**Background**

Contractors, councils and solar farm crews mow banks that are too steep for a ride-on machine and too long for a strimmer. They need a petrol-powered tracked rotary mower, steered by radio from a safe place. It is sold from a catalogue to small firms, which service it themselves with hand tools. We expect to build 300 a year.

**Goals**

- Cut 800 mm wide.
- Set the cutting height from the handset while mowing, from 30 mm or lower to 130 mm or higher.
- Work on banks of up to 50 degrees, and stand still on them when the sticks are released.
- Travel at 3.5 km/h or more.
- Obey the handset from 100 m.
- Run for an hour at full load on one filling of fuel.
- Keep its own electrical supply charged through a day of mixed work.
- Stop travel, and shut off the engine, on loss of signal or when a stop button on the machine is pressed.

**Constraints**

- Engine: the 608 cc vertical-shaft petrol engine that our dealers already service. Its foot takes four M10 screws on a 254 mm circle. Its shaft is 25.4 mm in diameter and 80 mm long, with a 6.35 mm key and a 7/16-20 UNF end thread. It gives up to 44 N m, governed at 2,300 rpm.
- Electrical system: 24 V.
- Size: at most 1,600 mm long and 1,400 mm wide, for the usual trailer, and 750 mm high, to pass under solar tables.
- Mass: at most 360 kg, ready to work.
- Mean ground pressure: at most 15 kPa, so that wet turf isn't rutted.
- It works in rain, dust, wet clippings and flying stones, and it meets stumps and kerbs at full speed.

---

**What a 50 degree bank asks**

I start with mass, because the bank multiplies it. My budget is 285 kg. Adding up pieces gives a less comfortable estimate of 326 kg, so I size traction for that until a machine has been weighed. Its weight is 326 x 9.81 = 3,200 N. With a tenth of the load on the ground as rolling drag, a 38 degree climb needs 3,200 x (0.616 + 0.079) = 2,220 N, and 50 degrees needs 2,660 N.

For ground pressure I take 180 mm rubber tracks with the end rollers 770 mm apart: 3,200 / (2 x 770 x 180) = 11.5 kPa. Each side has two fixed rollers and a rocking pair between them. Four fixed rollers would ride up together on one stone. The rocking pair lets one roller rise 9 mm while the other falls, and then its axle spacer meets the beam's lower edge.

**An engine that rides with the deck**

The deck must rise and fall by 100 mm or more. An engine fixed to the chassis would drive the cutter by a belt that has to follow. Over a 250 mm centre distance, 100 mm of travel puts the belt 11 degrees out of line at each end, and it jumps off. So the engine stands on the deck, its shaft turns the cutter directly, and only cables and a fuel hose have to flex. The price is a lift that carries about 85 kg.

Four screw jacks would have to be kept in step. I use two actuators instead, kept level with each other by their position sensors. Each pushes a tie bar that turns a front and a rear bell crank, and four links hang the deck from these. Links alone would let the deck swing: on the bank it pulls sideways with 85 x 9.81 x sin 50 = 640 N. Two 25 mm hardened rods, 556 mm apart, take that in long flanged plain bearings. Each rod stands in a rubber bush on the deck, so small errors between the two don't bind them.

The cut runs from 20 to 150 mm on about 97 mm of a 100 mm stroke. The lever is worst at the top, where the deck rises 1.9 mm for each millimetre of stroke. With 500 N a side, each actuator pushes 950 N against a rating of 2,500 N. Its screw locks itself and so holds the height.

The cutter's 800 mm circle runs at 96 m/s at the tips. Two swinging blades of 5 mm wear steel give way to a stone, which a rigid bar doesn't. Each weighs 0.44 kg with its centre 300 mm out, so it pulls 0.44 x 0.30 x 241² = 7.7 kN. The 8 mm S355 bar has 40 x 8 mm left beside each pivot hole: 24 MPa from the blade's pull. The blades are cranked down 12 mm, so that only their outer parts run at the height of cut.

**Torque to the sprockets**

A 1.5 kW brushless motor gives 4.8 N m at 3,000 rpm. Through a 30:1 worm reducer at 80 per cent efficiency that is 115 N m at 100 rpm, with 190 N m peak. The nine-tooth sprocket carries the track's cords at a radius of 103 mm, so both sides together pull 2 x 115 / 0.103 = 2,230 N steadily and 3,690 N briefly. Speed is 100 x 9 x 0.072 x 60 = 3.9 km/h.

In-line gearmotors would fit across the machine, but they would lie low in the wet clippings behind the deck. The worm turns the corner, so the motors stand upright in the electrical box, each with a spring-applied brake.

The sprocket sits 200 mm outboard of the reducer's middle. Overhung from the end of the reducer's hub, 3.5 kN from both runs of track would put 500 N m into the shaft where the reducer's bore holds it to 25 mm: 330 MPa, reversing each turn. With an outboard self-aligning bearing the worst place is the 30 mm part under the sprocket, at about 65 MPa in bending; the keyway's notch and the drive torque have yet to be added in a fatigue sum. Its plate has 13 mm holes for M10 screws, so it is set on the shaft and then tightened.

The idler slides on a spring caged at about 3.5 kN, with 8 mm of recoil for stones. A hard reverse at peak torque pulls each run at the idler with 190 / 0.103 = 1,840 N, about 3.5 kN together along the slide, so there is nothing in hand there and the idler may give a little. A stiffer spring has to be sized before release, so that the track can't jump a tooth. An M16 screw gives 50 mm of take-up.

**Electrics, fuel and weather**

Two 12 V, 20 Ah batteries are charged by a 28 V, 70 A alternator, belted from the engine. Level travel needs about 20 A. Both drives at full power need 3,000 / 24 = 125 A before losses, so the batteries cover the difference on long climbs, for 20 minutes at the very best. An equaliser puts back what the 12 V starter takes from the lower battery.

Across a 50 degree bank the two batteries pull sideways with 11.8 x 9.81 x sin 50 = 89 N. Their 30 x 2 mm strap is soft that way, so a 3 mm steel angle, welded to the box floor at either end, stops them after 2 mm. At 20 mm high and 28 mm wide it sees at most 42 MPa from this. The strap still keeps them down and upright, which needs a tilt test.

All relay coils hang on one rail behind the key switch and the stop button. A fan blows filtered air into the box, and it leaves past the motors by baffled slots. The aerial sits under a plastic cover, because the steel lid would screen it. Leads and hose to the deck hang in bows with slack for its travel.

The tank holds 7.7 L above a 0.5 L sump. The sump fills whenever the machine turns, and feeds the engine when a bank drains fuel away from the middle.

**Making 300 a year**

This number suits laser cutting, folding, sawing and welding, and doesn't fill a press tool. The chassis is 50 x 40 x 2.5 mm tube with folded 4 mm track beams. Holes that must line up are reamed or bored after welding, since the heat moves them. The 16 roller cups, 4,800 a year, are spun. Axles and hubs are turned. The sprockets are laser cut from wear steel. Tracks, engine, motors, reducers, actuators, bearings and radio are bought.

The running gear goes on the coated chassis first, then drives and tracks, then bumper, tank and lift. The deck comes complete from below, and its links are pinned. The box goes on last. For service, a track comes off with its adjuster backed out, and each blade hangs on one screw.

**What holds, and what doesn't**

- Cutting width 800 mm, the given engine and 24 V: met.
- Cutting height: met, 20 to 150 mm against 30 to 130.
- Speed: met, 3.9 km/h against 3.5.
- Size: met, about 1,403 x 1,255 x 664 mm over screw heads and handle, against 1,600 x 1,400 x 750.
- Mass: not shown until a machine is weighed. The 326 kg estimate leaves 34 kg under the limit of 360, and the larger motors, longer tracks and clutch listed below must fit into that.
- Ground pressure: met, 11.5 kPa at the heavier figure, against 15.
- 50 degree banks: missed straight up. Steady climbing ends near 38 degrees at 326 kg, and I estimate that the machine tips back at 48.6 degrees with the deck fully raised. For now the steepest banks must be mown across. The treads' outer edges, 597 mm from the middle, keep it from tipping sideways while its centre of mass is below 597 / tan 50 = 501 mm, and engine, motors and tracks all have theirs lower. Grip there, and the engine's oil supply at that tilt, are to be tested.
- Standing still: missed nose up at 50 degrees with the deck raised, where it tips back first (step 1). Otherwise the brakes close when the sticks are released; their hold, and grip on wet grass, are to be tested. Grip must reach tan 50 = 1.19 times the load on the ground; if the 12 mm treads don't give that, the tracks need spikes.
- One hour of fuel: 44 N m at 2,300 rpm is 10.6 kW, which at about 0.35 kg/kWh burns 5.0 L/h, so 8.2 L should last 1.6 hours; to be tested.
- Self-charging: enough for level work, not for continuous full-power climbing; a mixed day is to be tested.
- Radio at 100 m: the receiver is rated for 300 m; to be tested among steel tables.
- Stop on signal loss or button: provided; to be tested on every machine.
- Rain, dust, stones and stumps: to be tested.
- Volume of 300 a year: the processes suit it; not costed.

I accept one trade-off: the tracks reach 215 mm beyond the cut on each side, so the machine can't trim along a wall. One other thing can't stay: there is no clutch or blade brake, so the cutter turns whenever the engine does, and I expect about 10 s of run-down.

The model that follows has none of these next steps yet, and all three hold up its release:

1. Move the rear rollers and sprockets back until the machine stays down at 50 degrees, nose up and deck raised, with a margin for starts and bumps. How far has to be worked out within the 197 mm of length left; longer tracks turn less easily.
2. Fit 2 kW motors and stronger drivers: 2,230 x 2 / 1.5 = 2,970 N, against 2,660 N. The stiffer idler springs must be sized for this, and the reducers and the drives' 200 A fuse checked; long climbs empty the batteries sooner.
3. Put a clutch and blade brake between crankshaft and cutter, worked from the handset and by every stop. They need room on the 80 mm shaft, and the run-down must be timed.

design.py (build123d, millimetres) builds the pieces and their assembly, and ends with product, the parts list, where each made piece names the folder of its shop programs. Its other words: bodies: what moves as one, the first standing still; joins: how the copies of a body hold; joints: a tree, each at 0 in the pose drawn; stops: copies that meet at the end of a range; loops: pins that close a linkage; couples: gears, screws, belts and cables; springs: their two ends; cables: drawn only; order: each copy with the way it comes from, and how far; show: about six seconds of the product at work; beside: lies by the product; yearly: how many are made in a year; spec: the ratings, loads, sizes and flows of such a product; drives: what moves each axis; tools: tool points with their payload. Part 1 of 5:

FILE: design.py
"""Radio-controlled tracked slope mower: 800 mm cut, 608 cc engine, 24 V brushless track drives.

The bumper points to -y, the left track lies at +x, and y = 0 is the bogie pivots.
Upright side plates are drawn flat with (y, z) as their (X, Y); wheels, shafts and screws lie along their Z.
"""
import math

from build123d import *


# ---------------------------------------------------------------- sizes
CLEAR = {3: 3.4, 4: 4.5, 5: 5.5, 6: 6.6, 8: 9, 10: 11, 12: 13, 16: 17}  # clearance holes
PITCH = {3: 0.5, 4: 0.7, 5: 0.8, 6: 1, 8: 1.25, 10: 1.5, 12: 1.75, 16: 2}
TAP_DRILL = {3: 2.5, 4: 3.3, 5: 4.2, 6: 5, 8: 6.8, 10: 8.5, 12: 10.2, 16: 14}
FLATS = {4: 7, 5: 8, 6: 10, 8: 13, 10: 16, 12: 18, 16: 24}
NUT_H = {4: 3.2, 5: 4.7, 6: 5.2, 8: 6.8, 10: 8.4, 12: 10.8}
LOCK_NUT_H, THIN_NUT_H = {4: 5, 6: 7, 8: 9.2, 10: 11.4, 12: 14.4}, 8
WASHER = {8: (8.4, 16, 1.6), 10: (10.5, 20, 2), 12: (13, 24, 2.5)}
LARGE_WASHER, THICK_WASHER = {10: (10.5, 30, 2.5), 12: (13, 37, 3)}, (13, 35, 5)  # ISO 7093; DIN 6340
CLINCH = {4: (5.4, 7.9, 2), 6: (8.7, 11, 4)}  # self-clinching nuts: shank, body, its height
LEAD_IN = 0.5  # chamfer on bores and shaft ends
BORE_PRESS, SHAFT_PRESS, BUSH_PRESS = 0.03, 0.02, 0.04  # interference: a bearing in its bored seat, on its ground shaft, a bush in its reamed hole
VENT_D = 4  # lets the air out of a tube that is welded shut
PLATE_BEND = 8  # inside radius in 5 mm plate
WELD_PLAY = 0.3  # a hub or tube in the cut hole that it is welded into

# Track, 180 x 72 x 41
TRACK_X, TRACK_W, TRACK_PITCH, TRACK_LINKS = 525, 180, 72, 41
BAND_T, CORD_DEPTH, TREAD_H = 14, 6, 12
HORN_H, HORN_GAP, HORN_W = 22, 26, 14
WINDOW = (40, 24)

# Wheels
ROLLER_R, ROLLER_Y = 65, 385
ROLLER_Z = BAND_T + TREAD_H + ROLLER_R
CUP_T, CUP_DEPTH, CUP_GAP, CUP_BEND = 3, 28, 62, 5
IDLER_R, IDLER_Y, IDLER_Z = 102, -582, 216
CARRIER_R, CARRIER_Z, CARRIER_T, DISC_T = 55, 298, 6, 10
IDLER_SLOTS, IDLER_SLOT_R, IDLER_SLOT_W, IDLER_SLOT_ARC = 3, 66, 28, 66
WHEEL_BEARING = (20, 28.6, 47, 14)  # 6204: bore, over the inner ring, outside, width
HUB_D, HUB_BORE, ROLLER_HUB_L, DISC_HUB_L = 57, 43, 140, 78
AXLE_D, AXLE_THREAD, AXLE_TAPPED, SPACER_D, SPACER_L = 25, 12, 24, 28, 6
AXLE_PLAY = 0.8  # between folded or welded cheeks, for their coat and scatter; the screws draw them in
SPACER_BORE = WHEEL_BEARING[0] - 0.03  # tight on the axle, so that a wheel goes in as one piece

# Track beam and bogie
BEAM_W, BEAM_T, BEAM_TOP, BEAM_END = 160, 4, 176, 395
BEAM_SKIRT_Z, BEAM_EAR_Z, BEAM_STOP_Z = 125, 60, 114
BOGIE_Z, BOGIE_ARM, BOGIE_T, BOGIE_SPAN, BOGIE_END_R = 139, 117, 6, 164, 25
BOGIE_BUSH = (20, 23, 30, 1.5, 11.5)  # bore, outside, flange, its thickness, length
BOGIE_SPACER_L = (BOGIE_SPAN - ROLLER_HUB_L) / 2
POST_T, POST_BASE, POST_R = 6, 92, 15
FORK_SPAN = DISC_HUB_L + 2 * SPACER_L

# Tensioner
FORK_T, FORK_BACK_T, FORK_BACK_Y, FORK_H, FORK_END_R = 6, 10, -448, 84, 33
BARREL_D, BARREL_BORE, BARREL_Y = 60, 54, (-386, -172)
BARREL_PLATE_W, FRONT_PLATE_Y, FRONT_PLATE_T, REAR_PLATE_T = 74, -384, 8, 16
PLUNGER_D, PLUNGER_POCKET, PLUNGER_WEB, PLUNGER_SPIGOT = 53.4, (48.5, 118), (77, 101), 30
PLUNGER_L, PLUNGER_BORES = PLUNGER_WEB[1] + PLUNGER_POCKET[1], (19, 12.5)  # for the tie screw's head and shank
GUIDE_SCREW_Y, GUIDE_SLOT_W, GUIDE_FLAT, TAKE_UP = -358, 13.4, 25.5, (-10, 40)  # right back, the track has 73 of slack
SPRING_WIRE, SPRING_D, SPRING_COILS, SPRING_FREE, SPRING_FITTED = 9.5, 47.5, 9, 147, 126
SEAT_D, SEAT_T, SEAT_SPIGOT_D, SEAT_TAPPED, ADJUSTER_L = 53, 8, 26, 20, 80
TIE_SCREW_L, RECOIL = 100, SPRING_FITTED - PLUNGER_POCKET[1]  # a stone drives the plunger back on to the seat
SEAT_L = SEAT_T + SPRING_FITTED + PLUNGER_WEB[1] - PLUNGER_WEB[0] - TIE_SCREW_L

# Track drive
DRIVE_Y, DRIVE_Z, SPROCKET_TEETH, SPROCKET_T = 541, 218, 9, WINDOW[1] - 4  # the teeth keep the track within 2 of its line
SPROCKET_R = round(SPROCKET_TEETH * TRACK_PITCH / 2 / math.pi - CORD_DEPTH)
TOOTH_H, TOOTH_ROOT, TOOTH_TIP, SPROCKET_PCD, SPROCKET_SCREWS, SPROCKET_WINDOWS = 17, 33, 11, 78, 4, (36, 140)
SPROCKET_HUB_D, SPROCKET_HUB_L, SPROCKET_FLANGE, SPROCKET_FLANGE_AT, DRIVE_SPACER = 50, 55, (100, 14), 20, (31, 36)
SPROCKET_HUB_X = TRACK_X - SPROCKET_T / 2 - SPROCKET_FLANGE[1] - SPROCKET_FLANGE_AT
DRIVE_BEARING, BALL_ROWS = (35, 46, 72, 23), (62, 3)  # 2207, self-aligning; over its balls, and how far in they lie
HOUSING_SEAT = (DRIVE_BEARING[2] + 0.02, DRIVE_BEARING[3] + 1)  # the outer ring floats: the reducer locates the shaft
OUTER_T, OUTER_END_R, OUTER_FRONT_Y, OUTER_BOTTOM_Z = 6, 80, 106, 186
OUTER_X = TRACK_X + BEAM_W / 2 - OUTER_T
OUTER_SCREWS = [(y, z) for y in (149, 214, 272, 352, 410) for z in (239, 279)]
RIB_Y, RIB_Z, RIB_SECTION = (152, 418), 214, (10, 8)
HOUSING_D, HOUSING_T, HOUSING_SPIGOT, HOUSING_LIP, HOUSING_PCD = 124, 20, (84, 8), 66, 104
FOOT_T, FOOT_W, FOOT_Y, FOOT_H = 5, 77, (122, 430), 120
FOOT_BOLT_X, FOOT_BOLT_Y = 540, (145, 255, 365)
GEAR_PLATE_T, GEAR_PLATE_R, GEAR_PLATE_HOLE = 8, 88, 96
GEAR_FLANGE_T, GEAR_FLANGE_PCD, GEAR_RECESS = 10, 150, (115, 6)  # NMRV 063 FB flange
GEAR_PLATE_X = TRACK_X - BEAM_W / 2 - GEAR_PLATE_T
REDUCER_FLANGE, REDUCER_HUB_L, WORM_OFFSET, REDUCER_INPUT, REDUCER_RATIO = 112, 112, 63, 95, 30
REDUCER_X = GEAR_PLATE_X - REDUCER_FLANGE
MOTOR_D, MOTOR_L, MOTOR_FLANGE, MOTOR_FLANGE_T, MOTOR_SCREWS, MOTOR_SHAFT, MOTOR_SPIGOT = 100, 235, 110, 10, 92, 19, (95, 3)  # 110 frame
MOTOR_BRAKE_L, MOTOR_SOCKET_Z = 55, 135
KEY_W, KEY_H, KEY_L, KEY_SEAT = 8, 7, 45, 4  # DIN 6885 A
SHAFT_X = REDUCER_X - REDUCER_HUB_L / 2 + 1
DRIVE_SPACER_L = SPROCKET_HUB_X - REDUCER_X - REDUCER_HUB_L / 2  # the end bolt clamps worm wheel, spacer and hub against the shaft's collar
SHAFT_STEPS = [(25, REDUCER_HUB_L), (30, SPROCKET_HUB_X + SPROCKET_HUB_L - SHAFT_X), (44, OUTER_X - HOUSING_T - SHAFT_X),
               (DRIVE_BEARING[0] + SHAFT_PRESS, OUTER_X + OUTER_T - 1 - SHAFT_X)]  # diameter, and where it ends
SHAFT_KEYS = [(25, 70), (30, SPROCKET_HUB_X + SPROCKET_HUB_L / 2 - SHAFT_X)]  # diameter, middle of the key
SHAFT_TAPPED, END_WASHER, LOCK_WASHER = 24, (40, 4), (10.7, 21, 2.5)

# Chassis
TUBE_W, TUBE_H, TUBE_WALL, TUBE_R = 40, 50, 2.5, 6
RAIL_OUT, RAIL_Z, RAIL_Y, NOSE_Y, CORNER_ANGLE = 385, 405, (-533, 332), -704, 40
RAIL_IN, RAIL_TOP = RAIL_OUT - TUBE_W, RAIL_Z + TUBE_H / 2
RAIL_SPARE_HOLE = (-405, 10)
NOSE_HALF = RAIL_OUT - (RAIL_Y[0] - NOSE_Y) * math.tan(math.radians(CORNER_ANGLE))
SLEEVE_D, SLEEVE_HOLE = {8: 14, 12: 20}, {8: 14.25, 12: 20.25}  # welded in where a bolt would crush a tube
CROSS_Y, LOW_CROSS_Y = 260, 370
LEG_Y, LEG_LEAN, LEG_TOP_Z, LEG_TIP = (-345, 300), 25, 412, 3
BOX_LUG_T, BOX_LUG_X, BOX_LUG_Z, BOX_LUG_BOLTS = 6, (295, 385), (340, 430), [(315, 410), (315, 360)]

# Bumper
PIPE_D, PIPE_WALL, BRACKET_T, BRACKET_W, BRACKET_X, BRACKET_BOLTS = 25, 3, 4, 80, 160, (-22, 22)
BUMPER_Y = NOSE_Y - BRACKET_T - PIPE_D / 2
BUMPER_STRAIGHT, BUMPER_BEND_R, BUMPER_TURN, BUMPER_TAIL = 984, 100, 75, 50
HOOP_BASE, HOOP_H, HOOP_SLOPE, HOOP_BEND_R, SHIELD_T = 686, 168, 60, 75, 1.5

# Deck lift
LIFT_X, CRANK_Y, CRANK_T, CRANK_GAP, CRANK_END_R = 318, (-280, 80), 5, 32, 16
CRANK_UP, CRANK_ARM = (-60, 82), 137  # the tie bar's pin from the pivot; the level arm
CRANK_HUB_D, CRANK_HUB_L, CRANK_BUSH = 34, 50, (20, 25, 20)
SLEEVE_FLANGE = (32, RAIL_IN - LIFT_X - CRANK_HUB_L / 2)
SLEEVE_L = SLEEVE_FLANGE[1] + CRANK_HUB_L + 0.5
BAR, BAR_WALL, BAR_R, BAR_END, PIN_BUSH_D = 30, 2, 4, 18, 18
PIN_D, PIN_HEAD, EYE_HOLE, CLIP = 12, (18, 3), 12.2, (9, 18.5, 1.1)  # the pins' holes are reamed in line after welding
PIN_GRIP = CRANK_GAP + 2 * CRANK_T + 1
LINK_FOOT_Y, LINK_FOOT_Z, LUG_W = 122, 236, 96
LINK_L = math.hypot(CRANK_ARM - LINK_FOOT_Y, RAIL_Z - LINK_FOOT_Z)
TIE_L, TIE_Z = CRANK_Y[1] - CRANK_Y[0], RAIL_Z + CRANK_UP[1]
TIE_Y = sum(CRANK_Y) / 2 + CRANK_UP[0]
ACTUATOR_Y, ACTUATOR_Z, EYE_W, ANCHOR_GAP, ANCHOR_T, GUSSET_T = 208, 560, 24, 59, 8, 6
ANCHOR_SPACER_D, SHOULDER_SCREW = 20, (80, 10, 16)  # ISO 7379: length of the 12 mm shoulder, thread, its length
ACTUATOR_L = ACTUATOR_Y - TIE_Y
GUIDE_X, GUIDE_Y, GUIDE_D, GUIDE_TOP_Z, GUIDE_TAPPED = 278, -65, 25, 553, 22
GUIDE_BRACKET_T, GUIDE_BRACKET_W, GUIDE_BRACKET_Z, GUIDE_BOLTS = 5, 112, 441, (-38, 38)
SLIDE_BEARING = (40, 112, 62, 8, 51)  # LMF25L: outside, length, flange, its thickness, screw circle
GUIDE_BOX_T, GUIDE_BOX_W, GUIDE_BOX_Z, GUIDE_BOX_REACH = 3, 104, 346, 97  # it holds the bearing's lower end
ROD_FOOT, FOOT_SLEEVE, FOOT_HOLE = (35, 45, 30), (14, 20, 42), 25  # bore, outside and length of the socket and of its rubber bush's sleeve
ROD_CAP = (36, 8)
CUT_HEIGHTS = (20, 150)

# Deck and cutter
CUT_D, BLADE_Y, BLADE_Z = 800, -150, 120
DECK_T, DECK_TOP, DECK_HALF, DECK_REAR_Y, DECK_SIDE_H, DECK_LIP_H = 3, 203, 415, 265, 93, 40
DECK_GUARD_HALF = 270  # so far each way the rear wall is as deep as the sides; clippings leave beyond it, 95 from the tips
DECK_RIB, DECK_RIB_Y, DECK_RIB_L = (30, 20, 2, 4), (BLADE_Y - 48, BLADE_Y + 48), 2 * (DECK_HALF - 2 * DECK_T)  # under the engine and the front lugs
DECK_ARC_R, DECK_ARC_Y, DECK_ARC, DECK_WALL_H, DECK_OPENING = 607, 6, 84, 45, 56
RUBBER_T, SKIRT_H, SKIRT_BOLT_DROP, SKIRT_BOLTS, SKIRT_STEP, SKIRT_SLITS = 5, 98, 18, 15, 5.7, (-31, -19, -7, 7, 19, 31)
SLIT_W = 5
FLAP_W, FLAP_H, FLAP_BOLTS, FLAP_STEP, FLAP_BOLT_DROP, STRIP = 800, 90, 7, 125, 24, (25, 3)
STAND_T, STAND_W, STAND_H, STAND_FLANGE, STAND_Y = 4, 250, 43, 34, (-285, 190)
STAND_BOLTS = [(s * (STAND_W / 2 + 20), y) for s in (1, -1) for y in (-255, -50, 160)]
ENGINE_Z, ENGINE_PCD, CRANKSHAFT_D, CRANKSHAFT_L, CRANKSHAFT_COLLAR = DECK_TOP + STAND_H, 254, 25.4, 80, 10  # SAE J609 foot and 1 in shaft
CRANK_KEY, CRANK_THREAD = 6.35, 11.11  # 1/4 in key, 7/16-20 UNF
ALTERNATOR_Y, ALTERNATOR_EARS, ALTERNATOR_SLIDE, BELT_Z, PULLEY_D, ALTERNATOR_PULLEY_D = 102, 164, 36, 222, 160, 80
ALTERNATOR_EAR, CUP_BOLT_L = (28, 18), 40
JACK_LUG, JACK_Y, JACK_RISE, JACK_L = (24, 22, 8), 58, 11, 60  # two M8 screws push the alternator back
BELT_COVER_T, BELT_COVER_FOOT, BELT_COVER_BOLT = 2, 26, (90, 15)
GROOVE_TOP, GROOVE_DEPTH, GROOVE_ANGLE, GROOVE_DATUM, BELT_H, PULLEY_RIM, PULLEY_BOSS = 9.7, 11, 38, 2, 8, 16, (50, 6)  # SPZ
BLADE_T, BLADE_W, BLADE_PIVOT_R, BLADE_BEVEL = 5, 60, 220, 30
BLADE_DROP, BLADE_KNEE, BLADE_CRANK, BLADE_BEND = 12, 36, 15, 20  # cranked down, so that only the edges run at the height of cut
BLADE_BUSH, BLADE_PLAY, BLADE_BAR_T, BLADE_BAR_W, BLADE_BAR_HOLE = (26, 42, 5), 0.5, 8, (100, 60), 20
BLADE_SCREW, BLADE_WASHER, BLADE_BOLT_L = (12, 40, 26.9), (11.5, 44, 5), 57.15  # ISO 10642: thread, length, head
BLADE_BAR_Z = BLADE_Z + BLADE_DROP + BLADE_T + BLADE_PLAY
BLADE_HUB_D, BLADE_HUB_FLANGE, BLADE_HUB_SCREWS, BLADE_HUB_PILOT = 48, (88, 14), 66, 38
BLADE_HUB_L = BELT_Z - PULLEY_RIM / 2 - BLADE_BAR_Z - BLADE_BAR_T

# Fuel tank
TANK_HALF, TANK_Y, TANK_H, TANK_T, TANK_FLOOR_T = 275, (195, 325), 115, 1.5, 2
FILLER_Y, FILLER_D, FILLER_H, TANK_FOOT_X, TANK_FOOT, OUTLET_BOSS = 238, 48, 18, 220, (50, 45, 3), (20, 12)
SUMP, SUMP_H, SUMP_Y, SUMP_FEED = (120, 40, 2, 4), 120, 217, 30  # 0.5 L that can't run back on a slope
TANK_BAFFLE_X, TANK_BAFFLE_NOTCH = 75, 12
GAUGE_X, GAUGE, GAUGE_BOSS = -220, (70, 30, 8), (24, 32, 6)

# Electrical box
SHEET_T, BOX_HALF, BOX_Y, BOX_FLOOR_Z = 1.5, 428, (RAIL_Y[1] + BOX_LUG_T, 660), 308
LID_TOP, LID_RIDGE_Y, LID_SLOPE, LID_SKIRT, LID_REAR_SKIRT, SEAL_T = 644, 558, 24, 22, 28, 4
LID_PLAY, LID_FRONT_PLAY = 2, 7
LID_HALF = BOX_HALF + LID_PLAY + SHEET_T
LID_Y = (BOX_Y[0] - LID_FRONT_PLAY - SHEET_T, BOX_Y[1] + LID_PLAY + SHEET_T)
HINGE_X, HINGE_W, HINGE_Y, HINGE_Z, HINGE_SCREWS, HINGE_RISE, HINGE_DROP = 363, 48, 323.5, 621, 30, 11, 15
HINGE_FACE, HINGE_PLATE_T, BOX_HINGE_PLATE, LID_HINGE_PLATE = 1, 5, (-46, 62, 48), (120, 16)  # tapped plates behind the sheet
HANDLE_DOWN, HANDLE_SCREWS, HANDLE_H, LATCH_X, LATCH_DOWN, LATCH_D = 40, 120, 36, -150, 72, 19
AERIAL_AT, AERIAL_COVER, AERIAL_SCREWS, AERIAL_WINDOW, LAMP_AT = (138, 440), (76, 50, 16), 60, (44, 34), (205, 468)
AERIAL, AERIAL_ROOF = (36, 26, 1.5), 2.5
PANEL_HOLE, KEY_SWITCH_AT, STOP_BUTTON_AT = 22.5, (522, 430), (608, 430)  # IEC 60947 22 mm operators
CONTACT_BLOCK = (30, 42, 43)  # behind the panel
METER_AT, METER, METER_WINDOW = (272, 482), (66, 52, 2), (60, 46)
ISOLATOR_AT, ISOLATOR, ISOLATOR_STUDS = (585, 440), (56, 38), (-14, 14)  # in the right side
HATCH_AT, HATCH, HATCH_SCREWS, HATCH_WINDOW = (425, 428), (102, 96), (88, 82), (70, 66)
GASKET_T, GASKET_FITTED, MOTOR_OPENING, MOTOR_SEAL = 1.5, 1.25, 126, (150, MOTOR_FLANGE - 4, 10)
FILTER_MAT, FAN_MAT_T = (174, 6), 10  # behind the air slots, and in the fan
FAN_Z, FAN_GRILLE, FAN_WINDOW, FAN_SCREWS, FAN_DEPTH, FAN_FRAME = 458, (204, 6), 177, 188, (30, 68), 120
AIR_SLOT, AIR_SLOTS, AIR_SLOT_STEP, AIR_SLOT_X, AIR_SLOT_DROP, BAFFLE = (160, 7), 8, 13, 300, 90, (180, 22, 104)  # the baffle's width, depth and height
GLANDS = [(360, 451), (396, 451), (-360, 451), (264, 345), (-264, 345), (-232, 345), (200, 345), (232, 345)]  # x, z
BATTERY, STRAP_T, STRAP_W, STRAP_BOLT_X, BATTERY_STOP = (181, 77, 167), 2, 30, 202, (340, 30)
BATTERY_PAD, PAD_FITTED = (140, 25, 6), 4  # foam takes up the batteries' tolerance
END_STOP, END_STOP_PLAY = (28, 20, 3), 2  # the strap is soft sideways, so these hold the batteries on a bank
TRAY, TRAY_Y, BUFFER, BUFFER_GRID = (490, 200, 4), 545, (20, 15), (464, 160)
DRIVER, DRIVER_X, DRIVER_SCREWS = (95, 160, 55), 172, (70, 148)
BOARD, BOARD_AT, BOARD_SCREWS, STANDOFF_L = (180, 100, 1.6), (0, 45), (170, 90), 12
TRAY_UNITS = {"Contactor": ((-80, -74), 66, (50, 44, 62), (-14, 14)), "Fuse holder": ((38, -74), 112, (98, 44, 30), (-36, -12, 12, 36)),
              "Starter fuse holder": ((-76, -30), 76, (62, 30, 28), (-22, 0, 22)), "Equaliser": ((8, -30), 60, (46, 36, 24), (-14, 0, 14)),
              "Receiver": ((85, -30), 56, (44, 34, 18), (12,))}  # place, screws, case, terminals

# Handset
HANDSET_AT, HANDSET_TURN, HANDSET_DEPTH, HANDSET_H = (1421, -1112), 36, 44, 148
HANDSET_TOGGLES, HANDSET_STICK_X, HANDSET_BUTTON_X = (-73, -51, -29, 29, 51, 73), 72, 36

UP, DOWN, FORE, AFT = (0, 0, 1), (0, 0, -1), (0, -1, 0), (0, 1, 0)
ON_BASE = (Align.CENTER, Align.CENTER, Align.MIN)


# ---------------------------------------------------------------- drawing aids
def sin(degrees):
    return math.sin(math.radians(degrees))


def cos(degrees):
    return math.cos(math.radians(degrees))


def tan(degrees):
    return math.tan(math.radians(degrees))


def on_circle(d, count, start=45):
    return [(d / 2 * cos(start + k * 360 / count), d / 2 * sin(start + k * 360 / count)) for k in range(count)]


def grid(wide, high, x=0, y=0):
    return [(x + i * wide / 2, y + k * high / 2) for i in (-1, 1) for k in (-1, 1)]


def facing_up(edges):
    face = Face(Wire(edges))
    return face if face.normal_at().Z > 0 else -face


def rounded(corners):
    """A flat face through corners (x, y) or (x, y, radius)."""
    points, turns, edges = [Vector(*c[:2]) for c in corners], [], []
    for k, (corner, p) in enumerate(zip(corners, points)):
        radius = corner[2] if len(corner) > 2 else 0
        a, b = (points[k - 1] - p).normalized(), (points[(k + 1) % len(points)] - p).normalized()
        half = a.get_angle(b) / 2
        turns.append((p + a * (radius / tan(half)), p + (a + b).normalized() * (radius / sin(half) - radius), p + b * (radius / tan(half))) if radius else (p,))
    for turn, following in zip(turns, turns[1:] + turns[:1]):
        if len(turn) == 3:
            edges.append(Edge.make_three_point_arc(*turn))
        if (following[0] - turn[-1]).length > 1e-6:
            edges.append(Edge.make_line(turn[-1], following[0]))
    return facing_up(edges)


def belt_line(circles, offset=0):
    """The arcs and lines of a band drawn counter-clockwise round circles (x, y, radius); a negative radius is passed on its other side."""
    circles = [(Vector(x, y), r + offset) for x, y, r in circles]
    normals, edges = [], []
    for (p, r), (q, s) in zip(circles, circles[1:] + circles[:1]):
        normals.append(math.degrees(math.atan2((q - p).Y, (q - p).X) - math.acos((r - s) / (q - p).length)))
    for k, (p, r) in enumerate(circles):
        q, s = circles[(k + 1) % len(circles)]
        start, end = normals[k - 1], normals[k]
        sweep = (end - start) % 360 if r > 0 else -((start - end) % 360)
        edges.append(Edge.make_three_point_arc(*(p + Vector(cos(a), sin(a)) * r for a in (start, start + sweep / 2, end))))
        edges.append(Edge.make_line(p + Vector(cos(end), sin(end)) * r, q + Vector(cos(end), sin(end)) * s))
    return edges


def hull(circles, offset=0):
    return facing_up(belt_line(circles, offset))


def folded(line, thickness, radius=None):
    """The section of a bent sheet that lies to the left of a line; every bend has the same inside radius."""
    radius, points = radius or thickness, [Vector(*p) for p in line]
    ways = [(b - a).normalized() for a, b in zip(points, points[1:])]
    lefts = [Vector(-w.Y, w.X) for w in ways]
    near, far = [], []
    for k, p in enumerate(points):
        a, b = lefts[max(k - 1, 0)], lefts[min(k, len(ways) - 1)]
        q, turn = p + (a + b) * (thickness / (1 + a.dot(b))), a.cross(b).Z
        radii = (0, 0) if abs(turn) < 1e-9 else (radius + thickness, radius) if turn > 0 else (radius, radius + thickness)
        near.append((p.X, p.Y, radii[0]))
        far.append((q.X, q.Y, radii[1]))
    return rounded(near + far[::-1])


def holes(d, points):
    """Round holes in the sketch that is being drawn."""
    with Locations(*points):
        Circle(d / 2, mode=Mode.SUBTRACT)


def drill(d, points, along=UP, depth=None):
    """Holes in the piece that is being built: right through, or so far each way from their points."""
    with Locations(*(Plane(p, z_dir=along) for p in points)):
        Hole(d / 2, depth)


def section(corners):
    """Half the section of a round piece, from corners (radius, z)."""
    return Plane.XZ * rounded(corners)


def ring_section(bore, outside, length, z=0, chamfer=LEAD_IN):
    a, b, c = bore / 2, outside / 2, chamfer
    return section([(a + c, z), (b - c, z), (b, z + c), (b, z + length - c), (b - c, z + length), (a + c, z + length), (a, z + length - c), (a, z + c)])


def tapped(thread, depth, z=0, way=1):
    """Corners of a blind tapped hole in an end face at z, from the drill's point out to the mouth."""
    core, full = TAP_DRILL[thread] / 2, depth + 3 * PITCH[thread]
    return [(r, z + way * h) for r, h in [(0, full + core / tan(70)), (core, full), (core, depth), (thread / 2, depth), (thread / 2, 0)]]


def rod(d, start, end):
    return Solid.make_cylinder(d / 2, (Vector(end) - Vector(start)).length, Plane(start, z_dir=Vector(end) - Vector(start)))


def block(low, high, radius=0, axis=Axis.Z):
    box = Solid.make_box(*(Vector(high) - Vector(low)), Plane(low))
    return box.fillet(radius, box.edges().filter_by(axis)) if radius else box


def plain_ring(bore, outside, length):
    with BuildPart() as part:
        with BuildSketch():
            Circle(outside / 2)
            holes(bore, [(0, 0)])
        extrude(amount=length)
    return part.part


def bent_pipe(corners, radius):
    """A round pipe in the XY plane through corners, with its ends cut square."""
    with BuildPart() as pipe:
        with BuildLine() as path:
            FilletPolyline(*corners, radius=radius)
        with BuildSketch(Plane(corners[0], z_dir=Vector(corners[1]) - Vector(corners[0]))):
            Circle(PIPE_D / 2)
            Circle(PIPE_D / 2 - PIPE_WALL, mode=Mode.SUBTRACT)
        sweep(path=path.wire())
    return pipe.part


def box_tube(length, start=0, end=0, size=(TUBE_W, TUBE_H, TUBE_WALL, TUBE_R)):
    """Hollow section along X from 0 to length, mitred at its ends (a mitre moves the cut along X with Y)."""
    wide, high, wall, radius = size
    with BuildPart() as tube:
        with BuildSketch(Plane.YZ.offset(-wide)):
            RectangleRounded(wide, high, radius)
            RectangleRounded(wide - 2 * wall, high - 2 * wall, radius - wall, mode=Mode.SUBTRACT)
        extrude(amount=length + 2 * wide)
        split(bisect_by=Plane((0, 0, 0), z_dir=(cos(start), -sin(start), 0)))
        split(bisect_by=Plane((length, 0, 0), z_dir=(-cos(end), sin(end), 0)))
    return tube.part


# ---------------------------------------------------------------- chassis
MITRE_RAIL, MITRE_NOSE = CORNER_ANGLE / 2, (90 - CORNER_ANGLE) / 2
RAIL_START_Y = RAIL_Y[0] + TUBE_W / 2 * tan(MITRE_RAIL)
NOSE_L = 2 * (NOSE_HALF - TUBE_W / 2 * tan(MITRE_NOSE))
RAIL_L, CORNER_L = RAIL_Y[1] - RAIL_START_Y, (RAIL_OUT - TUBE_W / 2 - NOSE_L / 2) / sin(CORNER_ANGLE)
RAIL_HOLES = [*((y, SLEEVE_HOLE[12]) for y in CRANK_Y), *((GUIDE_Y + y, SLEEVE_HOLE[8]) for y in GUIDE_BOLTS), RAIL_SPARE_HOLE]
NOSE_BOLT_X = [s * BRACKET_X + x for s in (1, -1) for x in BRACKET_BOLTS]
LEG_FOOT_X = RAIL_OUT + (LEG_TOP_Z - BEAM_TOP) * tan(LEG_LEAN) - TUBE_W / 2 / cos(LEG_LEAN)
LEG_REACH = (LEG_TOP_Z - BEAM_TOP) / cos(LEG_LEAN) - TUBE_W / 2 * tan(LEG_LEAN)  # to where the outer face meets the rail
LEG_L, LEG_VENT = LEG_REACH - LEG_TIP, (30, TUBE_W / 2, 0)


def make_rail():
    with BuildPart() as rail:
        add(box_tube(RAIL_L, MITRE_RAIL))
        for y, d in RAIL_HOLES:
            drill(d, [(y - RAIL_START_Y, 0, 0)], AFT)
    return rail.part


def make_corner_tube():
    return box_tube(CORNER_L, MITRE_NOSE, -MITRE_RAIL)


def make_nose_tube():
    with BuildPart() as nose:
        add(box_tube(NOSE_L, MITRE_NOSE, -MITRE_NOSE))
        drill(SLEEVE_HOLE[8], [(NOSE_L / 2 + x, 0, 0) for x in NOSE_BOLT_X])
    return nose.part


def make_cross_tube():
    with BuildPart() as tube:
        add(box_tube(2 * RAIL_IN))
        drill(SLEEVE_HOLE[8], [(RAIL_IN + s * TANK_FOOT_X, 0, 0) for s in (1, -1)], AFT)
        drill(VENT_D, [(RAIL_IN, 0, -TUBE_H / 2)], depth=2 * TUBE_WALL)
    return tube.part


def make_low_cross_tube():  # ties the gear plates together and carries the box
    with BuildPart() as tube:
        add(box_tube(2 * GEAR_PLATE_X))
        drill(SLEEVE_HOLE[8], [(GEAR_PLATE_X + s * STRAP_BOLT_X, 0, 0) for s in (1, -1)])
        drill(VENT_D, [(GEAR_PLATE_X, 0, -TUBE_H / 2)], depth=2 * TUBE_WALL)
    return tube.part


def make_pivot_sleeve():
    return plain_ring(CLEAR[12], SLEEVE_D[12], TUBE_W)


def make_short_sleeve():
    return plain_ring(CLEAR[8], SLEEVE_D[8], TUBE_W)


def make_long_sleeve():
    return plain_ring(CLEAR[8], SLEEVE_D[8], TUBE_H)


def leg_notch():
    """The rail's outline in the leg's own plane: its outer face, its lower corner and its underside."""
    top, down, inward = Vector(LEG_REACH, -TUBE_W / 2), Vector(-cos(LEG_LEAN), sin(LEG_LEAN)), Vector(sin(LEG_LEAN), cos(LEG_LEAN))
    corner = top + down * (LEG_TOP_Z - RAIL_Z + TUBE_H / 2)
    return [corner - down * TUBE_H, corner, corner + inward * TUBE_H, corner + (inward - down) * TUBE_H]


def make_leg():
    with BuildPart() as leg:
        add(box_tube(LEG_L, LEG_LEAN))
        with BuildSketch():
            add(rounded([(p.X, p.Y, TUBE_R) for p in leg_notch()]))
        extrude(amount=TUBE_H, both=True, mode=Mode.SUBTRACT)
        drill(VENT_D, [LEG_VENT], FORE, 2 * TUBE_WALL)
    return leg.part


def make_track_beam():
    half = [(BEAM_END, BEAM_TOP), (BEAM_END, BEAM_TOP - 2 * BEAM_T - 2), (BEAM_END + 48, BEAM_EAR_Z, 22), (ROLLER_Y - 33, BEAM_EAR_Z, 30),
            (ROLLER_Y - 105, BEAM_SKIRT_Z, 30), (BOGIE_ARM + 20, BEAM_SKIRT_Z, 4), (BOGIE_ARM + 11, BEAM_STOP_Z, 4)]
    with BuildPart() as beam:
        with BuildSketch(Plane.XZ):
            add(folded([(BEAM_W / 2, 0), (BEAM_W / 2, BEAM_TOP), (-BEAM_W / 2, BEAM_TOP), (-BEAM_W / 2, 0)], BEAM_T))
        extrude(amount=2 * BEAM_END, both=True)
        with BuildSketch(Plane.YZ):  # the low edge between the ears stops the bogie's spacers
            add(rounded(half + [(-c[0], *c[1:]) for c in reversed(half)]))
            holes(CLEAR[AXLE_THREAD], [(s * ROLLER_Y, ROLLER_Z) for s in (1, -1)])
            holes(BOGIE_BUSH[1], [(0, BOGIE_Z)])
        extrude(amount=BEAM_W, both=True, mode=Mode.INTERSECT)
        drill(CLEAR[10], [(s * (FOOT_BOLT_X - TRACK_X), y, BEAM_TOP) for y in FOOT_BOLT_Y for s in (1, -1)])  # either side's drive foot
        drill(16, [(0, GUIDE_SCREW_Y, BEAM_TOP)])  # the way in for the tensioner's guide screw
    return beam.part


def make_carrier_post():
    rise = CARRIER_Z - BEAM_TOP
    with BuildPart() as post:
        with BuildSketch():
            add(hull([(POST_BASE / 2 - 1, 1, 1), (0, rise, POST_R), (1 - POST_BASE / 2, 1, 1)]))
            holes(CLEAR[AXLE_THREAD], [(0, rise)])
        extrude(amount=POST_T)
    return post.part


def make_gear_plate():
    front, top = LEG_Y[1] + TUBE_H / 2 - DRIVE_Y, BOX_FLOOR_Z + 6 - DRIVE_Z
    with BuildPart() as plate:
        with BuildSketch():
            add(hull([(0, 0, GEAR_PLATE_R), (front + 70, top - 5, 5), (front + 5, top - 5, 5), (front + 5, BEAM_SKIRT_Z + 10 - DRIVE_Z, 5)]))
            holes(GEAR_PLATE_HOLE, [(0, 0)])
            holes(CLEAR[10], on_circle(GEAR_FLANGE_PCD, 4))
            holes(56, [(-115, 0)])
        extrude(amount=GEAR_PLATE_T)
    return plate.part


def make_gear_spigot():  # centres the reducer
    return plain_ring(GEAR_PLATE_HOLE, GEAR_RECESS[0] - WELD_PLAY, GEAR_RECESS[1] - 1)


def make_box_lug():
    (x0, x1), (z0, z1) = BOX_LUG_X, BOX_LUG_Z
    with BuildPart() as lug:
        with BuildSketch():
            add(rounded([(x0, z0, 8), (x0 + 40, z0, 8), (x1, RAIL_Z - TUBE_H / 2 - 6, 8), (x1, z1, TUBE_R), (x0, z1, 8)]))
            holes(CLEAR[8], BOX_LUG_BOLTS)
        extrude(amount=BOX_LUG_T)
    return lug.part


def make_outer_anchor():
    rise = ACTUATOR_Z - RAIL_TOP
    with BuildPart() as anchor:
        with BuildSketch():
            add(hull([(52, 1, 1), (0, rise, 14), (-26, 1, 1)]))
            holes(PIN_D, [(0, rise)])
        extrude(amount=ANCHOR_T)
    return anchor.part


def make_inner_anchor():
    rise, foot = ACTUATOR_Z - RAIL_TOP, CROSS_Y - ACTUATOR_Y
    with BuildPart() as anchor:
        with BuildSketch():
            add(hull([(foot + 14, 1, 1), (foot - 5, 70, 20), (0, rise, 14), (foot - 14, 1, 1)]))
            holes(PIN_D, [(0, rise)])
        extrude(amount=ANCHOR_T)
    return anchor.part


def make_anchor_gusset():
    with BuildPart() as gusset:
        with BuildSketch():
            add(rounded([(0, 0), (24, 0), (24, 4), (4, 90), (0, 90)]))
        extrude(amount=GUSSET_T)
    return gusset.part


# ---------------------------------------------------------------- wheels
def wheel_hub(length):
    seat, wide, end = WHEEL_BEARING[2] - BORE_PRESS, WHEEL_BEARING[3], length / 2
    half = [(HUB_BORE / 2, end - wide), (seat / 2, end - wide), (seat / 2, end - LEAD_IN), (seat / 2 + LEAD_IN, end), (HUB_D / 2 - LEAD_IN, end), (HUB_D / 2, end - LEAD_IN)]
    with BuildPart() as hub:
        revolve(section(half + [(r, -z) for r, z in reversed(half)]), Axis.Z)
    return hub.part


def axle(length, hub_length=None, d=WHEEL_BEARING[0] - 0.01):
    """A fixed axle with tapped ends; with a hub's length, it has a shoulder for each of that hub's bearings, which slide on."""
    end = length / 2
    half = tapped(AXLE_THREAD, AXLE_TAPPED, end, -1) + [(d / 2 - LEAD_IN, end), (d / 2, end - LEAD_IN)]
    if hub_length:
        half += [(r / 2, hub_length / 2 - WHEEL_BEARING[3]) for r in (d, AXLE_D)]
    with BuildPart() as shaft:
        revolve(section(half + [(r, -z) for r, z in reversed(half)]), Axis.Z)
    return shaft.part


def ring(bore, outside, length, chamfer=LEAD_IN):
    with BuildPart() as part:
        revolve(ring_section(bore, outside, length, chamfer=chamfer), Axis.Z)
    return part.part


def make_roller_hub():
    return wheel_hub(ROLLER_HUB_L)


def make_disc_hub():
    return wheel_hub(DISC_HUB_L)


def make_roller_axle():
    return axle(BEAM_W - 2 * BEAM_T - AXLE_PLAY, ROLLER_HUB_L)


def make_bogie_axle():
    return axle(BOGIE_SPAN, ROLLER_HUB_L)


def make_disc_axle():
    return axle(FORK_SPAN - AXLE_PLAY, DISC_HUB_L)


def make_bogie_shaft():
    return axle(BOGIE_SPAN, d=BOGIE_BUSH[0] - 0.06)


def make_wheel_spacer():
    return ring(SPACER_BORE, SPACER_D, SPACER_L - AXLE_PLAY / 2)


def make_bogie_spacer():
    return ring(WHEEL_BEARING[0] + 0.2, SPACER_D, BOGIE_SPACER_L)


def make_roller_cup():
    with BuildPart() as cup:
        revolve(Plane.XZ * folded([((HUB_D + WELD_PLAY) / 2, 0), (ROLLER_R, 0), (ROLLER_R, CUP_DEPTH)], CUP_T, CUP_BEND), Axis.Z)
    return cup.part


def make_idler_disc():
    with BuildPart() as disc:
        with BuildSketch():
            Circle(IDLER_R)
            holes(HUB_D + WELD_PLAY, [(0, 0)])
            for k in range(IDLER_SLOTS):
                start = 25 + k * 360 / IDLER_SLOTS
                SlotArc(Edge.make_circle(IDLER_SLOT_R, start_angle=start - 110, end_angle=start - 110 + IDLER_SLOT_ARC), IDLER_SLOT_W, mode=Mode.SUBTRACT)
        extrude(amount=DISC_T)
    return disc.part


def make_carrier_disc():
    with BuildPart() as disc:
        with BuildSketch():
            Circle(CARRIER_R)
            holes(HUB_D + WELD_PLAY, [(0, 0)])
        extrude(amount=CARRIER_T)
    return disc.part


def make_bogie_plate():
    drop = ROLLER_Z - BOGIE_Z
    with BuildPart() as plate:
        with BuildSketch():
            add(hull([(BOGIE_ARM, drop, BOGIE_END_R), (0, 0, BOGIE_END_R), (-BOGIE_ARM, drop, BOGIE_END_R), (0, -42, -12)]))
            holes(CLEAR[AXLE_THREAD], [(0, 0), (BOGIE_ARM, drop), (-BOGIE_ARM, drop)])
        extrude(amount=BOGIE_T)
    return plate.part


# ---------------------------------------------------------------- tensioner
def make_fork_arm():
    reach, half = FORK_BACK_Y - IDLER_Y, FORK_H / 2
    with BuildPart() as arm:
        with BuildSketch():
            add(hull([(reach - 3, half - 3, 3), (reach - 30, half - 20, 20), (0, 0, FORK_END_R), (reach - 30, 20 - half, 20), (reach - 3, 3 - half, 3)]))
            holes(CLEAR[AXLE_THREAD], [(0, 0)])
        extrude(amount=FORK_T)
    return arm.part


def make_fork_back():
    with BuildPart() as back:
        with BuildSketch():
            Rectangle(FORK_SPAN, FORK_H - 6)
            holes(PLUNGER_SPIGOT + WELD_PLAY, [(0, 0)])
        extrude(amount=FORK_BACK_T)
    return back.part


def make_plunger():
    r, pocket, screw = PLUNGER_D / 2, PLUNGER_POCKET[0] / 2, GUIDE_SCREW_Y - FORK_BACK_Y
    (head, shank), (front, back), spigot = (d / 2 for d in PLUNGER_BORES), PLUNGER_WEB, PLUNGER_SPIGOT / 2
    with BuildPart() as plunger:
        revolve(section([(head, -FORK_BACK_T), (spigot - LEAD_IN, -FORK_BACK_T), (spigot, LEAD_IN - FORK_BACK_T), (spigot, 0), (r, 0), (r, PLUNGER_L - LEAD_IN), (r - LEAD_IN, PLUNGER_L),
                         (pocket, PLUNGER_L), (pocket, back), (shank, back), (shank, front), (head, front)]), Axis.Z)
        add(rod(14, (GUIDE_FLAT, 0, screw), (r + 1, 0, screw)), mode=Mode.SUBTRACT)  # spot face under the guide screw's head
        add(rod(8, (0, 0, screw), (r, 0, screw)), mode=Mode.SUBTRACT)
    return plunger.part


GUIDE_SLOT_X, GUIDE_SLOT_L = GUIDE_SCREW_Y + sum(TAKE_UP) / 2 - BARREL_Y[0], TAKE_UP[1] - TAKE_UP[0] + 13


def make_tensioner_barrel():
    with BuildPart() as barrel:
        with BuildSketch(Plane.YZ):
            Circle(BARREL_D / 2)
            Circle(BARREL_BORE / 2, mode=Mode.SUBTRACT)
        extrude(amount=BARREL_Y[1] - BARREL_Y[0])
        with BuildSketch(), Locations((GUIDE_SLOT_X, 0)):  # its ends stop the guide screw's head
            SlotOverall(GUIDE_SLOT_L, GUIDE_SLOT_W)
        extrude(amount=BARREL_D, mode=Mode.SUBTRACT)
    return barrel.part


def barrel_plate(thickness, bore):
    half, drop = BARREL_PLATE_W / 2, BEAM_TOP - IDLER_Z
    with BuildPart() as plate:
        with BuildSketch():
            add(hull([(half - 1, drop + 1, 1), (0, 0, half), (1 - half, drop + 1, 1)]))
            holes(bore, [(0, 0)])
        extrude(amount=thickness)
    return plate.part


def make_barrel_front_plate():
    return barrel_plate(FRONT_PLATE_T, BARREL_D + WELD_PLAY)


def make_barrel_rear_plate():
    return barrel_plate(REAR_PLATE_T, 16)


def make_track_spring():
    with BuildPart() as spring:
        with BuildSketch():
            Circle(SPRING_D / 2)
            Circle(SPRING_D / 2 - SPRING_WIRE, mode=Mode.SUBTRACT)
        extrude(amount=SPRING_FITTED)
    return spring.part


def make_spring_seat():
    r, spigot = SEAT_D / 2, SEAT_SPIGOT_D / 2
    with BuildPart() as seat:
        revolve(section([(0, 0), (r - 1, 0), (r, 1), (r, SEAT_T), (spigot, SEAT_T), (spigot, SEAT_L - 2), (spigot - 2, SEAT_L), *reversed(tapped(10, SEAT_TAPPED, SEAT_L, -1))]), Axis.Z)
    return seat.part


# ---------------------------------------------------------------- track drive
def keyway(width, reach, length):
    """What a broach takes out of a bore along Z, on its +X side."""
    return block((0, -width / 2, -length), (reach, width / 2, length))


def make_sprocket():
    root, tip = math.sqrt(SPROCKET_R ** 2 - TOOTH_ROOT ** 2 / 4) - 1, SPROCKET_R + TOOTH_H
    with BuildPart() as sprocket:
        with BuildSketch():
            Circle(SPROCKET_R)
            with PolarLocations(0, SPROCKET_TEETH):
                add(rounded([(root, -TOOTH_ROOT / 2), (tip, -TOOTH_TIP / 2, 4), (tip, TOOTH_TIP / 2, 4), (root, TOOTH_ROOT / 2)]))
            fillet([v for v in vertices() if abs(math.hypot(v.X, v.Y) - SPROCKET_R) < 1e-3], 7)
            holes(SPROCKET_HUB_D + WELD_PLAY, [(0, 0)])
            holes(CLEAR[10], on_circle(SPROCKET_PCD, SPROCKET_SCREWS))
            holes(SPROCKET_WINDOWS[0], on_circle(SPROCKET_WINDOWS[1], SPROCKET_TEETH, 0))
        extrude(amount=SPROCKET_T)
    return sprocket.part


SPROCKET_KEYWAY = SHAFT_KEYS[1][0] / 2 + KEY_H - KEY_SEAT + 0.3


def make_sprocket_hub():
    a, b, c, z0 = SHAFT_KEYS[1][0] / 2, SPROCKET_HUB_D / 2, LEAD_IN, SPROCKET_FLANGE_AT
    flange, z1, end = SPROCKET_FLANGE[0] / 2, z0 + SPROCKET_FLANGE[1], SPROCKET_HUB_L
    with BuildPart() as hub:
        revolve(section([(a + c, 0), (b - c, 0), (b, c), (b, z0), (flange - c, z0), (flange, z0 + c), (flange, z1 - c), (flange - c, z1), (b, z1), (b, end - c),
                         (b - c, end), (a + c, end), (a, end - c), (a, c)]), Axis.Z)
        add(keyway(KEY_W, SPROCKET_KEYWAY, end + 1), mode=Mode.SUBTRACT)
        drill(10, on_circle(SPROCKET_PCD, SPROCKET_SCREWS))
    return hub.part


def make_drive_spacer():
    return plain_ring(*DRIVE_SPACER, DRIVE_SPACER_L)


def make_drive_shaft():
    corners, start = tapped(10, SHAFT_TAPPED), 0
    for k, (d, end) in enumerate(SHAFT_STEPS):
        r = d / 2 - (0.01 if k < 2 else 0)  # slide fits in the reducer and the sprocket hub
        corners += [(r - LEAD_IN, start), (r, start + LEAD_IN), (r, end)] if k < 3 else [(r, start), (r, end - LEAD_IN), (r - LEAD_IN, end), (0, end)]
        start = end
    with BuildPart() as shaft:
        revolve(section(corners), Axis.Z)
        for d, middle in SHAFT_KEYS:
            with BuildSketch(Plane.YZ.offset(d / 2 - KEY_SEAT)), Locations((0, middle)):
                SlotOverall(KEY_L, KEY_W, rotation=90)
            extrude(amount=KEY_H, mode=Mode.SUBTRACT)
    return shaft.part


def make_shaft_end_washer():
    with BuildPart() as washer:
        with BuildSketch():
            Circle(END_WASHER[0] / 2)
            holes(CLEAR[10], [(0, 0)])
        extrude(amount=END_WASHER[1])
    return washer.part


def make_outer_plate():
    front, bottom = OUTER_FRONT_Y - DRIVE_Y, OUTER_BOTTOM_Z - DRIVE_Z
    with BuildPart() as plate:
        with BuildSketch():
            add(hull([(0, 0, OUTER_END_R), (front + 30, OUTER_END_R - 30, 30), (front + 5, bottom + 5, 5), (-118, bottom - 20, -20)]))
            holes(HOUSING_SPIGOT[0] + WELD_PLAY, [(0, 0)])
            holes(CLEAR[6], on_circle(HOUSING_PCD, 4, 0))
            holes(CLEAR[12], [(y - DRIVE_Y, z - DRIVE_Z) for y, z in OUTER_SCREWS])  # oversize: the plate is set on the shaft, then tightened
        extrude(amount=OUTER_T)
    return plate.part


def make_outer_rib():
    with BuildPart() as rib:
        with BuildSketch(Plane.YZ):
            Rectangle(*RIB_SECTION)
        extrude(amount=RIB_Y[1] - RIB_Y[0])
    return rib.part


def make_bearing_housing():
    seat, wide, c = HOUSING_SEAT[0] / 2, HOUSING_SEAT[1], LEAD_IN
    flange, spigot, end, lip = HOUSING_D / 2, HOUSING_SPIGOT[0] / 2, HOUSING_T + HOUSING_SPIGOT[1], HOUSING_LIP / 2
    with BuildPart() as housing:
        revolve(section([(seat + c, 0), (flange - c, 0), (flange, c), (flange, HOUSING_T - c), (flange - c, HOUSING_T), (spigot, HOUSING_T), (spigot, end - c), (spigot - c, end),
                         (lip + c, end), (lip, end - c), (lip, wide), (seat, wide), (seat, c)]), Axis.Z)
        drill(6, on_circle(HOUSING_PCD, 4, 0))
    return housing.part


def make_left_drive_foot():
    """An angle: its upright's outer face lies at x = 0 and its base on z = 0."""
    y0, y1 = FOOT_Y
    with BuildPart() as foot:
        with BuildSketch(Plane.XZ.offset(-y1)):
            add(folded([(-FOOT_W, 0), (0, 0), (0, FOOT_H)], FOOT_T, PLATE_BEND))
        extrude(amount=y1 - y0)
        with BuildSketch():  # the base is cut back round the sprocket
            add(rounded([(1, y0), (1, y1), (-30, y1, 6), (-FOOT_W, y1 - 47, 6), (-FOOT_W, y0, 6)]))
            holes(CLEAR[10], [(FOOT_BOLT_X - OUTER_X, y) for y in FOOT_BOLT_Y])
        extrude(amount=FOOT_H, mode=Mode.INTERSECT)
        fillet(edges().filter_by(Axis.X).group_by(Axis.Z)[-1], 16)
        drill(CLEAR[10], [(0, y, z - BEAM_TOP) for y, z in OUTER_SCREWS], (1, 0, 0))
    return foot.part


def make_right_drive_foot():
    return mirror(make_left_drive_foot(), Plane.YZ)


# ---------------------------------------------------------------- bumper
BUMPER_KNEE = BUMPER_STRAIGHT / 2 + BUMPER_BEND_R * tan(BUMPER_TURN / 2)
BUMPER_END = Vector(BUMPER_KNEE, 0) + Vector(cos(BUMPER_TURN), sin(BUMPER_TURN)) * (BUMPER_TAIL + BUMPER_BEND_R * tan(BUMPER_TURN / 2))
HOOP_KNEE = HOOP_BASE / 2 - HOOP_H / tan(HOOP_SLOPE)
HOOP_VENT = (HOOP_BASE / 2 - 30 / tan(HOOP_SLOPE), 30, -PIPE_D / 2)


def make_bumper_pipe():
    return bent_pipe([(-BUMPER_END.X, BUMPER_END.Y, 0), (-BUMPER_KNEE, 0, 0), (BUMPER_KNEE, 0, 0), (BUMPER_END.X, BUMPER_END.Y, 0)], BUMPER_BEND_R)

def make_bumper_hoop():
    with BuildPart() as hoop:
        add(bent_pipe([(-HOOP_BASE / 2, 0, 0), (-HOOP_KNEE, HOOP_H, 0), (HOOP_KNEE, HOOP_H, 0), (HOOP_BASE / 2, 0, 0)], HOOP_BEND_R))
        add(rod(PIPE_D, (-HOOP_BASE, 0, 0), (HOOP_BASE, 0, 0)), mode=Mode.SUBTRACT)  # both ends are coped to the pipe
        drill(VENT_D, [HOOP_VENT], depth=2 * PIPE_WALL)
    return hoop.part


def make_shield():
    with BuildPart() as shield:
        with BuildSketch():
            add(rounded([(-HOOP_BASE / 2 - 2, -4, 3), (HOOP_BASE / 2 + 2, -4, 3), (HOOP_KNEE, HOOP_H, HOOP_BEND_R), (-HOOP_KNEE, HOOP_H, HOOP_BEND_R)]))
        extrude(amount=SHIELD_T)
    return shield.part


def make_bumper_bracket():
    """Hooks over the nose tube's upper front edge, which lies along X."""
    with BuildPart() as bracket:
        with BuildSketch(Plane.YZ):
            add(folded([(0, -TUBE_H + 6), (0, 0), (TUBE_W - 4, 0)], BRACKET_T))
        extrude(amount=BRACKET_W / 2, both=True)
        drill(CLEAR[8], [(x, TUBE_W / 2, 0) for x in BRACKET_BOLTS])
    return bracket.part


# ---------------------------------------------------------------- deck lift
BAR_SIZE = (BAR, BAR, BAR_WALL, BAR_R)
CRANK_PINS = [CRANK_UP, (CRANK_ARM, 0)]


def make_crank_plate():
    with BuildPart() as plate:
        with BuildSketch():
            add(hull([(0, 0, CRANK_HUB_D / 2 + 9), (*CRANK_PINS[1], CRANK_END_R), (28, 52, -30), (*CRANK_PINS[0], CRANK_END_R)]))
            holes(CRANK_HUB_D + WELD_PLAY, [(0, 0)])
            holes(PIN_D, CRANK_PINS)
        extrude(amount=CRANK_T)
    return plate.part


def make_crank_hub():
    return ring(CRANK_BUSH[1], CRANK_HUB_D, CRANK_HUB_L)


def make_crank_sleeve():
    a, b, (flange, thick) = CLEAR[12] / 2, CRANK_BUSH[0] / 2 - 0.03, SLEEVE_FLANGE
    with BuildPart() as sleeve:
        revolve(section([(a, 0), (flange / 2, 0), (flange / 2, thick), (b, thick), (b, SLEEVE_L - LEAD_IN), (b - LEAD_IN, SLEEVE_L), (a, SLEEVE_L)]), Axis.Z)
    return sleeve.part


def pinned_bar(centres):
    with BuildPart() as bar:
        add(box_tube(centres + 2 * BAR_END, size=BAR_SIZE))
        drill(PIN_BUSH_D, [(BAR_END, 0, 0), (BAR_END + centres, 0, 0)])
    return bar.part


def make_tie_bar():
    return pinned_bar(TIE_L)


def make_deck_link():
    return pinned_bar(LINK_L)


def make_tie_lug():
    rise = ACTUATOR_Z - TIE_Z
    with BuildPart() as lug:
        with BuildSketch():
            add(hull([(22, -4, 4), (0, rise, 14), (-22, -4, 4)]))
            holes(PIN_D, [(0, rise)])
        extrude(amount=CRANK_T)
    return lug.part


def make_lift_pin():
    r, (head, thick), groove, end = PIN_D / 2 - 0.03, PIN_HEAD, CLIP[0] / 2, PIN_GRIP + CLIP[2] + 0.05
    with BuildPart() as pin:
        revolve(section([(0, -thick), (head / 2 - LEAD_IN, -thick), (head / 2, LEAD_IN - thick), (head / 2, 0), (r, 0), (r, PIN_GRIP), (groove, PIN_GRIP), (groove, end),
                         (r, end), (r, end + 2), (r - 1, end + 3), (0, end + 3)]), Axis.Z)
    return pin.part


def make_anchor_spacer():
    return ring(CLEAR[12], ANCHOR_SPACER_D, (ANCHOR_GAP - EYE_W) / 2 - 0.5)


def make_guide_bracket():
    """An angle: its upright's outer face lies at x = 0 and its top at z = 0."""
    bearing, reach = GUIDE_X - RAIL_IN, RAIL_IN - GUIDE_X + 38
    with BuildPart() as bracket:
        with BuildSketch(Plane.XZ):
            add(folded([(0, GUIDE_BOX_Z - 4 - GUIDE_BRACKET_Z), (0, 0), (-reach, 0)], GUIDE_BRACKET_T, PLATE_BEND))
        extrude(amount=GUIDE_BRACKET_W / 2, both=True)
        fillet(edges().filter_by(Axis.Z).group_by(Axis.X)[0], 8)
        drill(SLIDE_BEARING[0] + WELD_PLAY, [(bearing, 0, 0)])
        drill(5, [(bearing + x, y, 0) for x, y in on_circle(SLIDE_BEARING[4], 4)])
        drill(CLEAR[8], [(0, y, RAIL_Z - GUIDE_BRACKET_Z) for y in GUIDE_BOLTS], (1, 0, 0))
    return bracket.part


def make_guide_box():
    """A channel that is welded into the bracket, on a mandrel through both holes. It lies in the bracket's coordinates."""
    half, top, floor = GUIDE_BOX_W / 2, -GUIDE_BRACKET_T, GUIDE_BOX_Z - GUIDE_BRACKET_Z
    with BuildPart() as channel:
        with BuildSketch(Plane.YZ.offset(-GUIDE_BOX_REACH)):
            add(folded([(-half, top), (-half, floor), (half, floor), (half, top)], GUIDE_BOX_T))
        extrude(amount=GUIDE_BOX_REACH - GUIDE_BRACKET_T)
        chamfer(edges().filter_by(Axis.Y).group_by(Axis.Z)[-1].group_by(Axis.X)[-1], PLATE_BEND)  # clears the bracket's bend
        drill(SLIDE_BEARING[0] + WELD_PLAY, [(GUIDE_X - RAIL_IN, 0, floor)], depth=2 * GUIDE_BOX_T)
    return channel.part


FOOT_SLEEVE_Z = DECK_TOP - (FOOT_SLEEVE[2] - ROD_FOOT[2]) / 2
GUIDE_L = GUIDE_TOP_Z - FOOT_SLEEVE_Z - FOOT_SLEEVE[2]


def make_guide_rod():
    r = GUIDE_D / 2
    with BuildPart() as guide:
        revolve(section([*tapped(10, GUIDE_TAPPED), (r - 1, 0), (r, 1), (r, GUIDE_L - 1), (r - 1, GUIDE_L), *reversed(tapped(10, GUIDE_TAPPED, GUIDE_L, -1))]), Axis.Z)
    return guide.part


def make_rod_foot():
    return plain_ring(*ROD_FOOT)


def make_rod_cap():
    return ring(CLEAR[10], *ROD_CAP)


# ---------------------------------------------------------------- deck and cutter
SKIRT_ANGLES = [(k - (SKIRT_BOLTS - 1) / 2) * SKIRT_STEP for k in range(SKIRT_BOLTS)]
BELT_COVER_BOLTS = [(s * BELT_COVER_BOLT[0], y + o * BELT_COVER_BOLT[1]) for y, o in zip(STAND_Y, (-1, 1)) for s in (1, -1)]
FLAP_BOLT_X = [(k - (FLAP_BOLTS - 1) / 2) * FLAP_STEP for k in range(FLAP_BOLTS)]


def make_deck():
    """Its upper face lies at z = 0."""
    flat, bend = DECK_HALF - 2 * DECK_T, 2 * DECK_T
    corner_y = DECK_ARC_Y - math.sqrt(DECK_ARC_R ** 2 - flat ** 2)
    outlet = [(flat, -DECK_LIP_H), (DECK_GUARD_HALF, -DECK_LIP_H, 12), (DECK_GUARD_HALF, -DECK_SIDE_H, 12), (DECK_GUARD_HALF - 20, -DECK_SIDE_H), (flat, -2 * DECK_SIDE_H)]
    with BuildPart() as deck:
        with BuildSketch(Plane.XZ.offset(bend - DECK_REAR_Y)):  # top and sides
            add(folded([(DECK_HALF, -DECK_SIDE_H), (DECK_HALF, 0), (-DECK_HALF, 0), (-DECK_HALF, -DECK_SIDE_H)], DECK_T))
        extrude(amount=DECK_REAR_Y - bend - corner_y)
        fillet(edges().filter_by(Axis.X).group_by(Axis.Z)[0], 20)
        with BuildSketch():  # round front
            with BuildLine():
                ThreePointArc((-flat, corner_y), (0, DECK_ARC_Y - DECK_ARC_R), (flat, corner_y))
                Line((flat, corner_y), (-flat, corner_y))
            make_face()
        extrude(amount=-DECK_T)
        with BuildSketch(Plane.YZ):  # rear wall
            add(folded([(DECK_REAR_Y, -DECK_SIDE_H), (DECK_REAR_Y, 0), (DECK_REAR_Y - 2 * bend, 0)], DECK_T))
        extrude(amount=flat - 4, both=True)
        with BuildSketch(Plane.XZ.offset(-DECK_REAR_Y)):  # its two outlets, behind the flap
            for s in (1, -1):
                add(rounded([(s * c[0], *c[1:]) for c in outlet]))
        extrude(amount=DECK_T, mode=Mode.SUBTRACT)
        drill(DECK_OPENING, [(0, BLADE_Y, 0)])
        drill(CLEAR[10], STAND_BOLTS)
        drill(FOOT_HOLE, [(GUIDE_X, GUIDE_Y), (-GUIDE_X, GUIDE_Y)])
        drill(CLINCH[6][0], BELT_COVER_BOLTS)
        drill(CLEAR[6], [(x, DECK_REAR_Y, -FLAP_BOLT_DROP) for x in FLAP_BOLT_X], AFT, bend)
    return deck.part


def make_deck_rib():
    return box_tube(DECK_RIB_L, size=DECK_RIB)
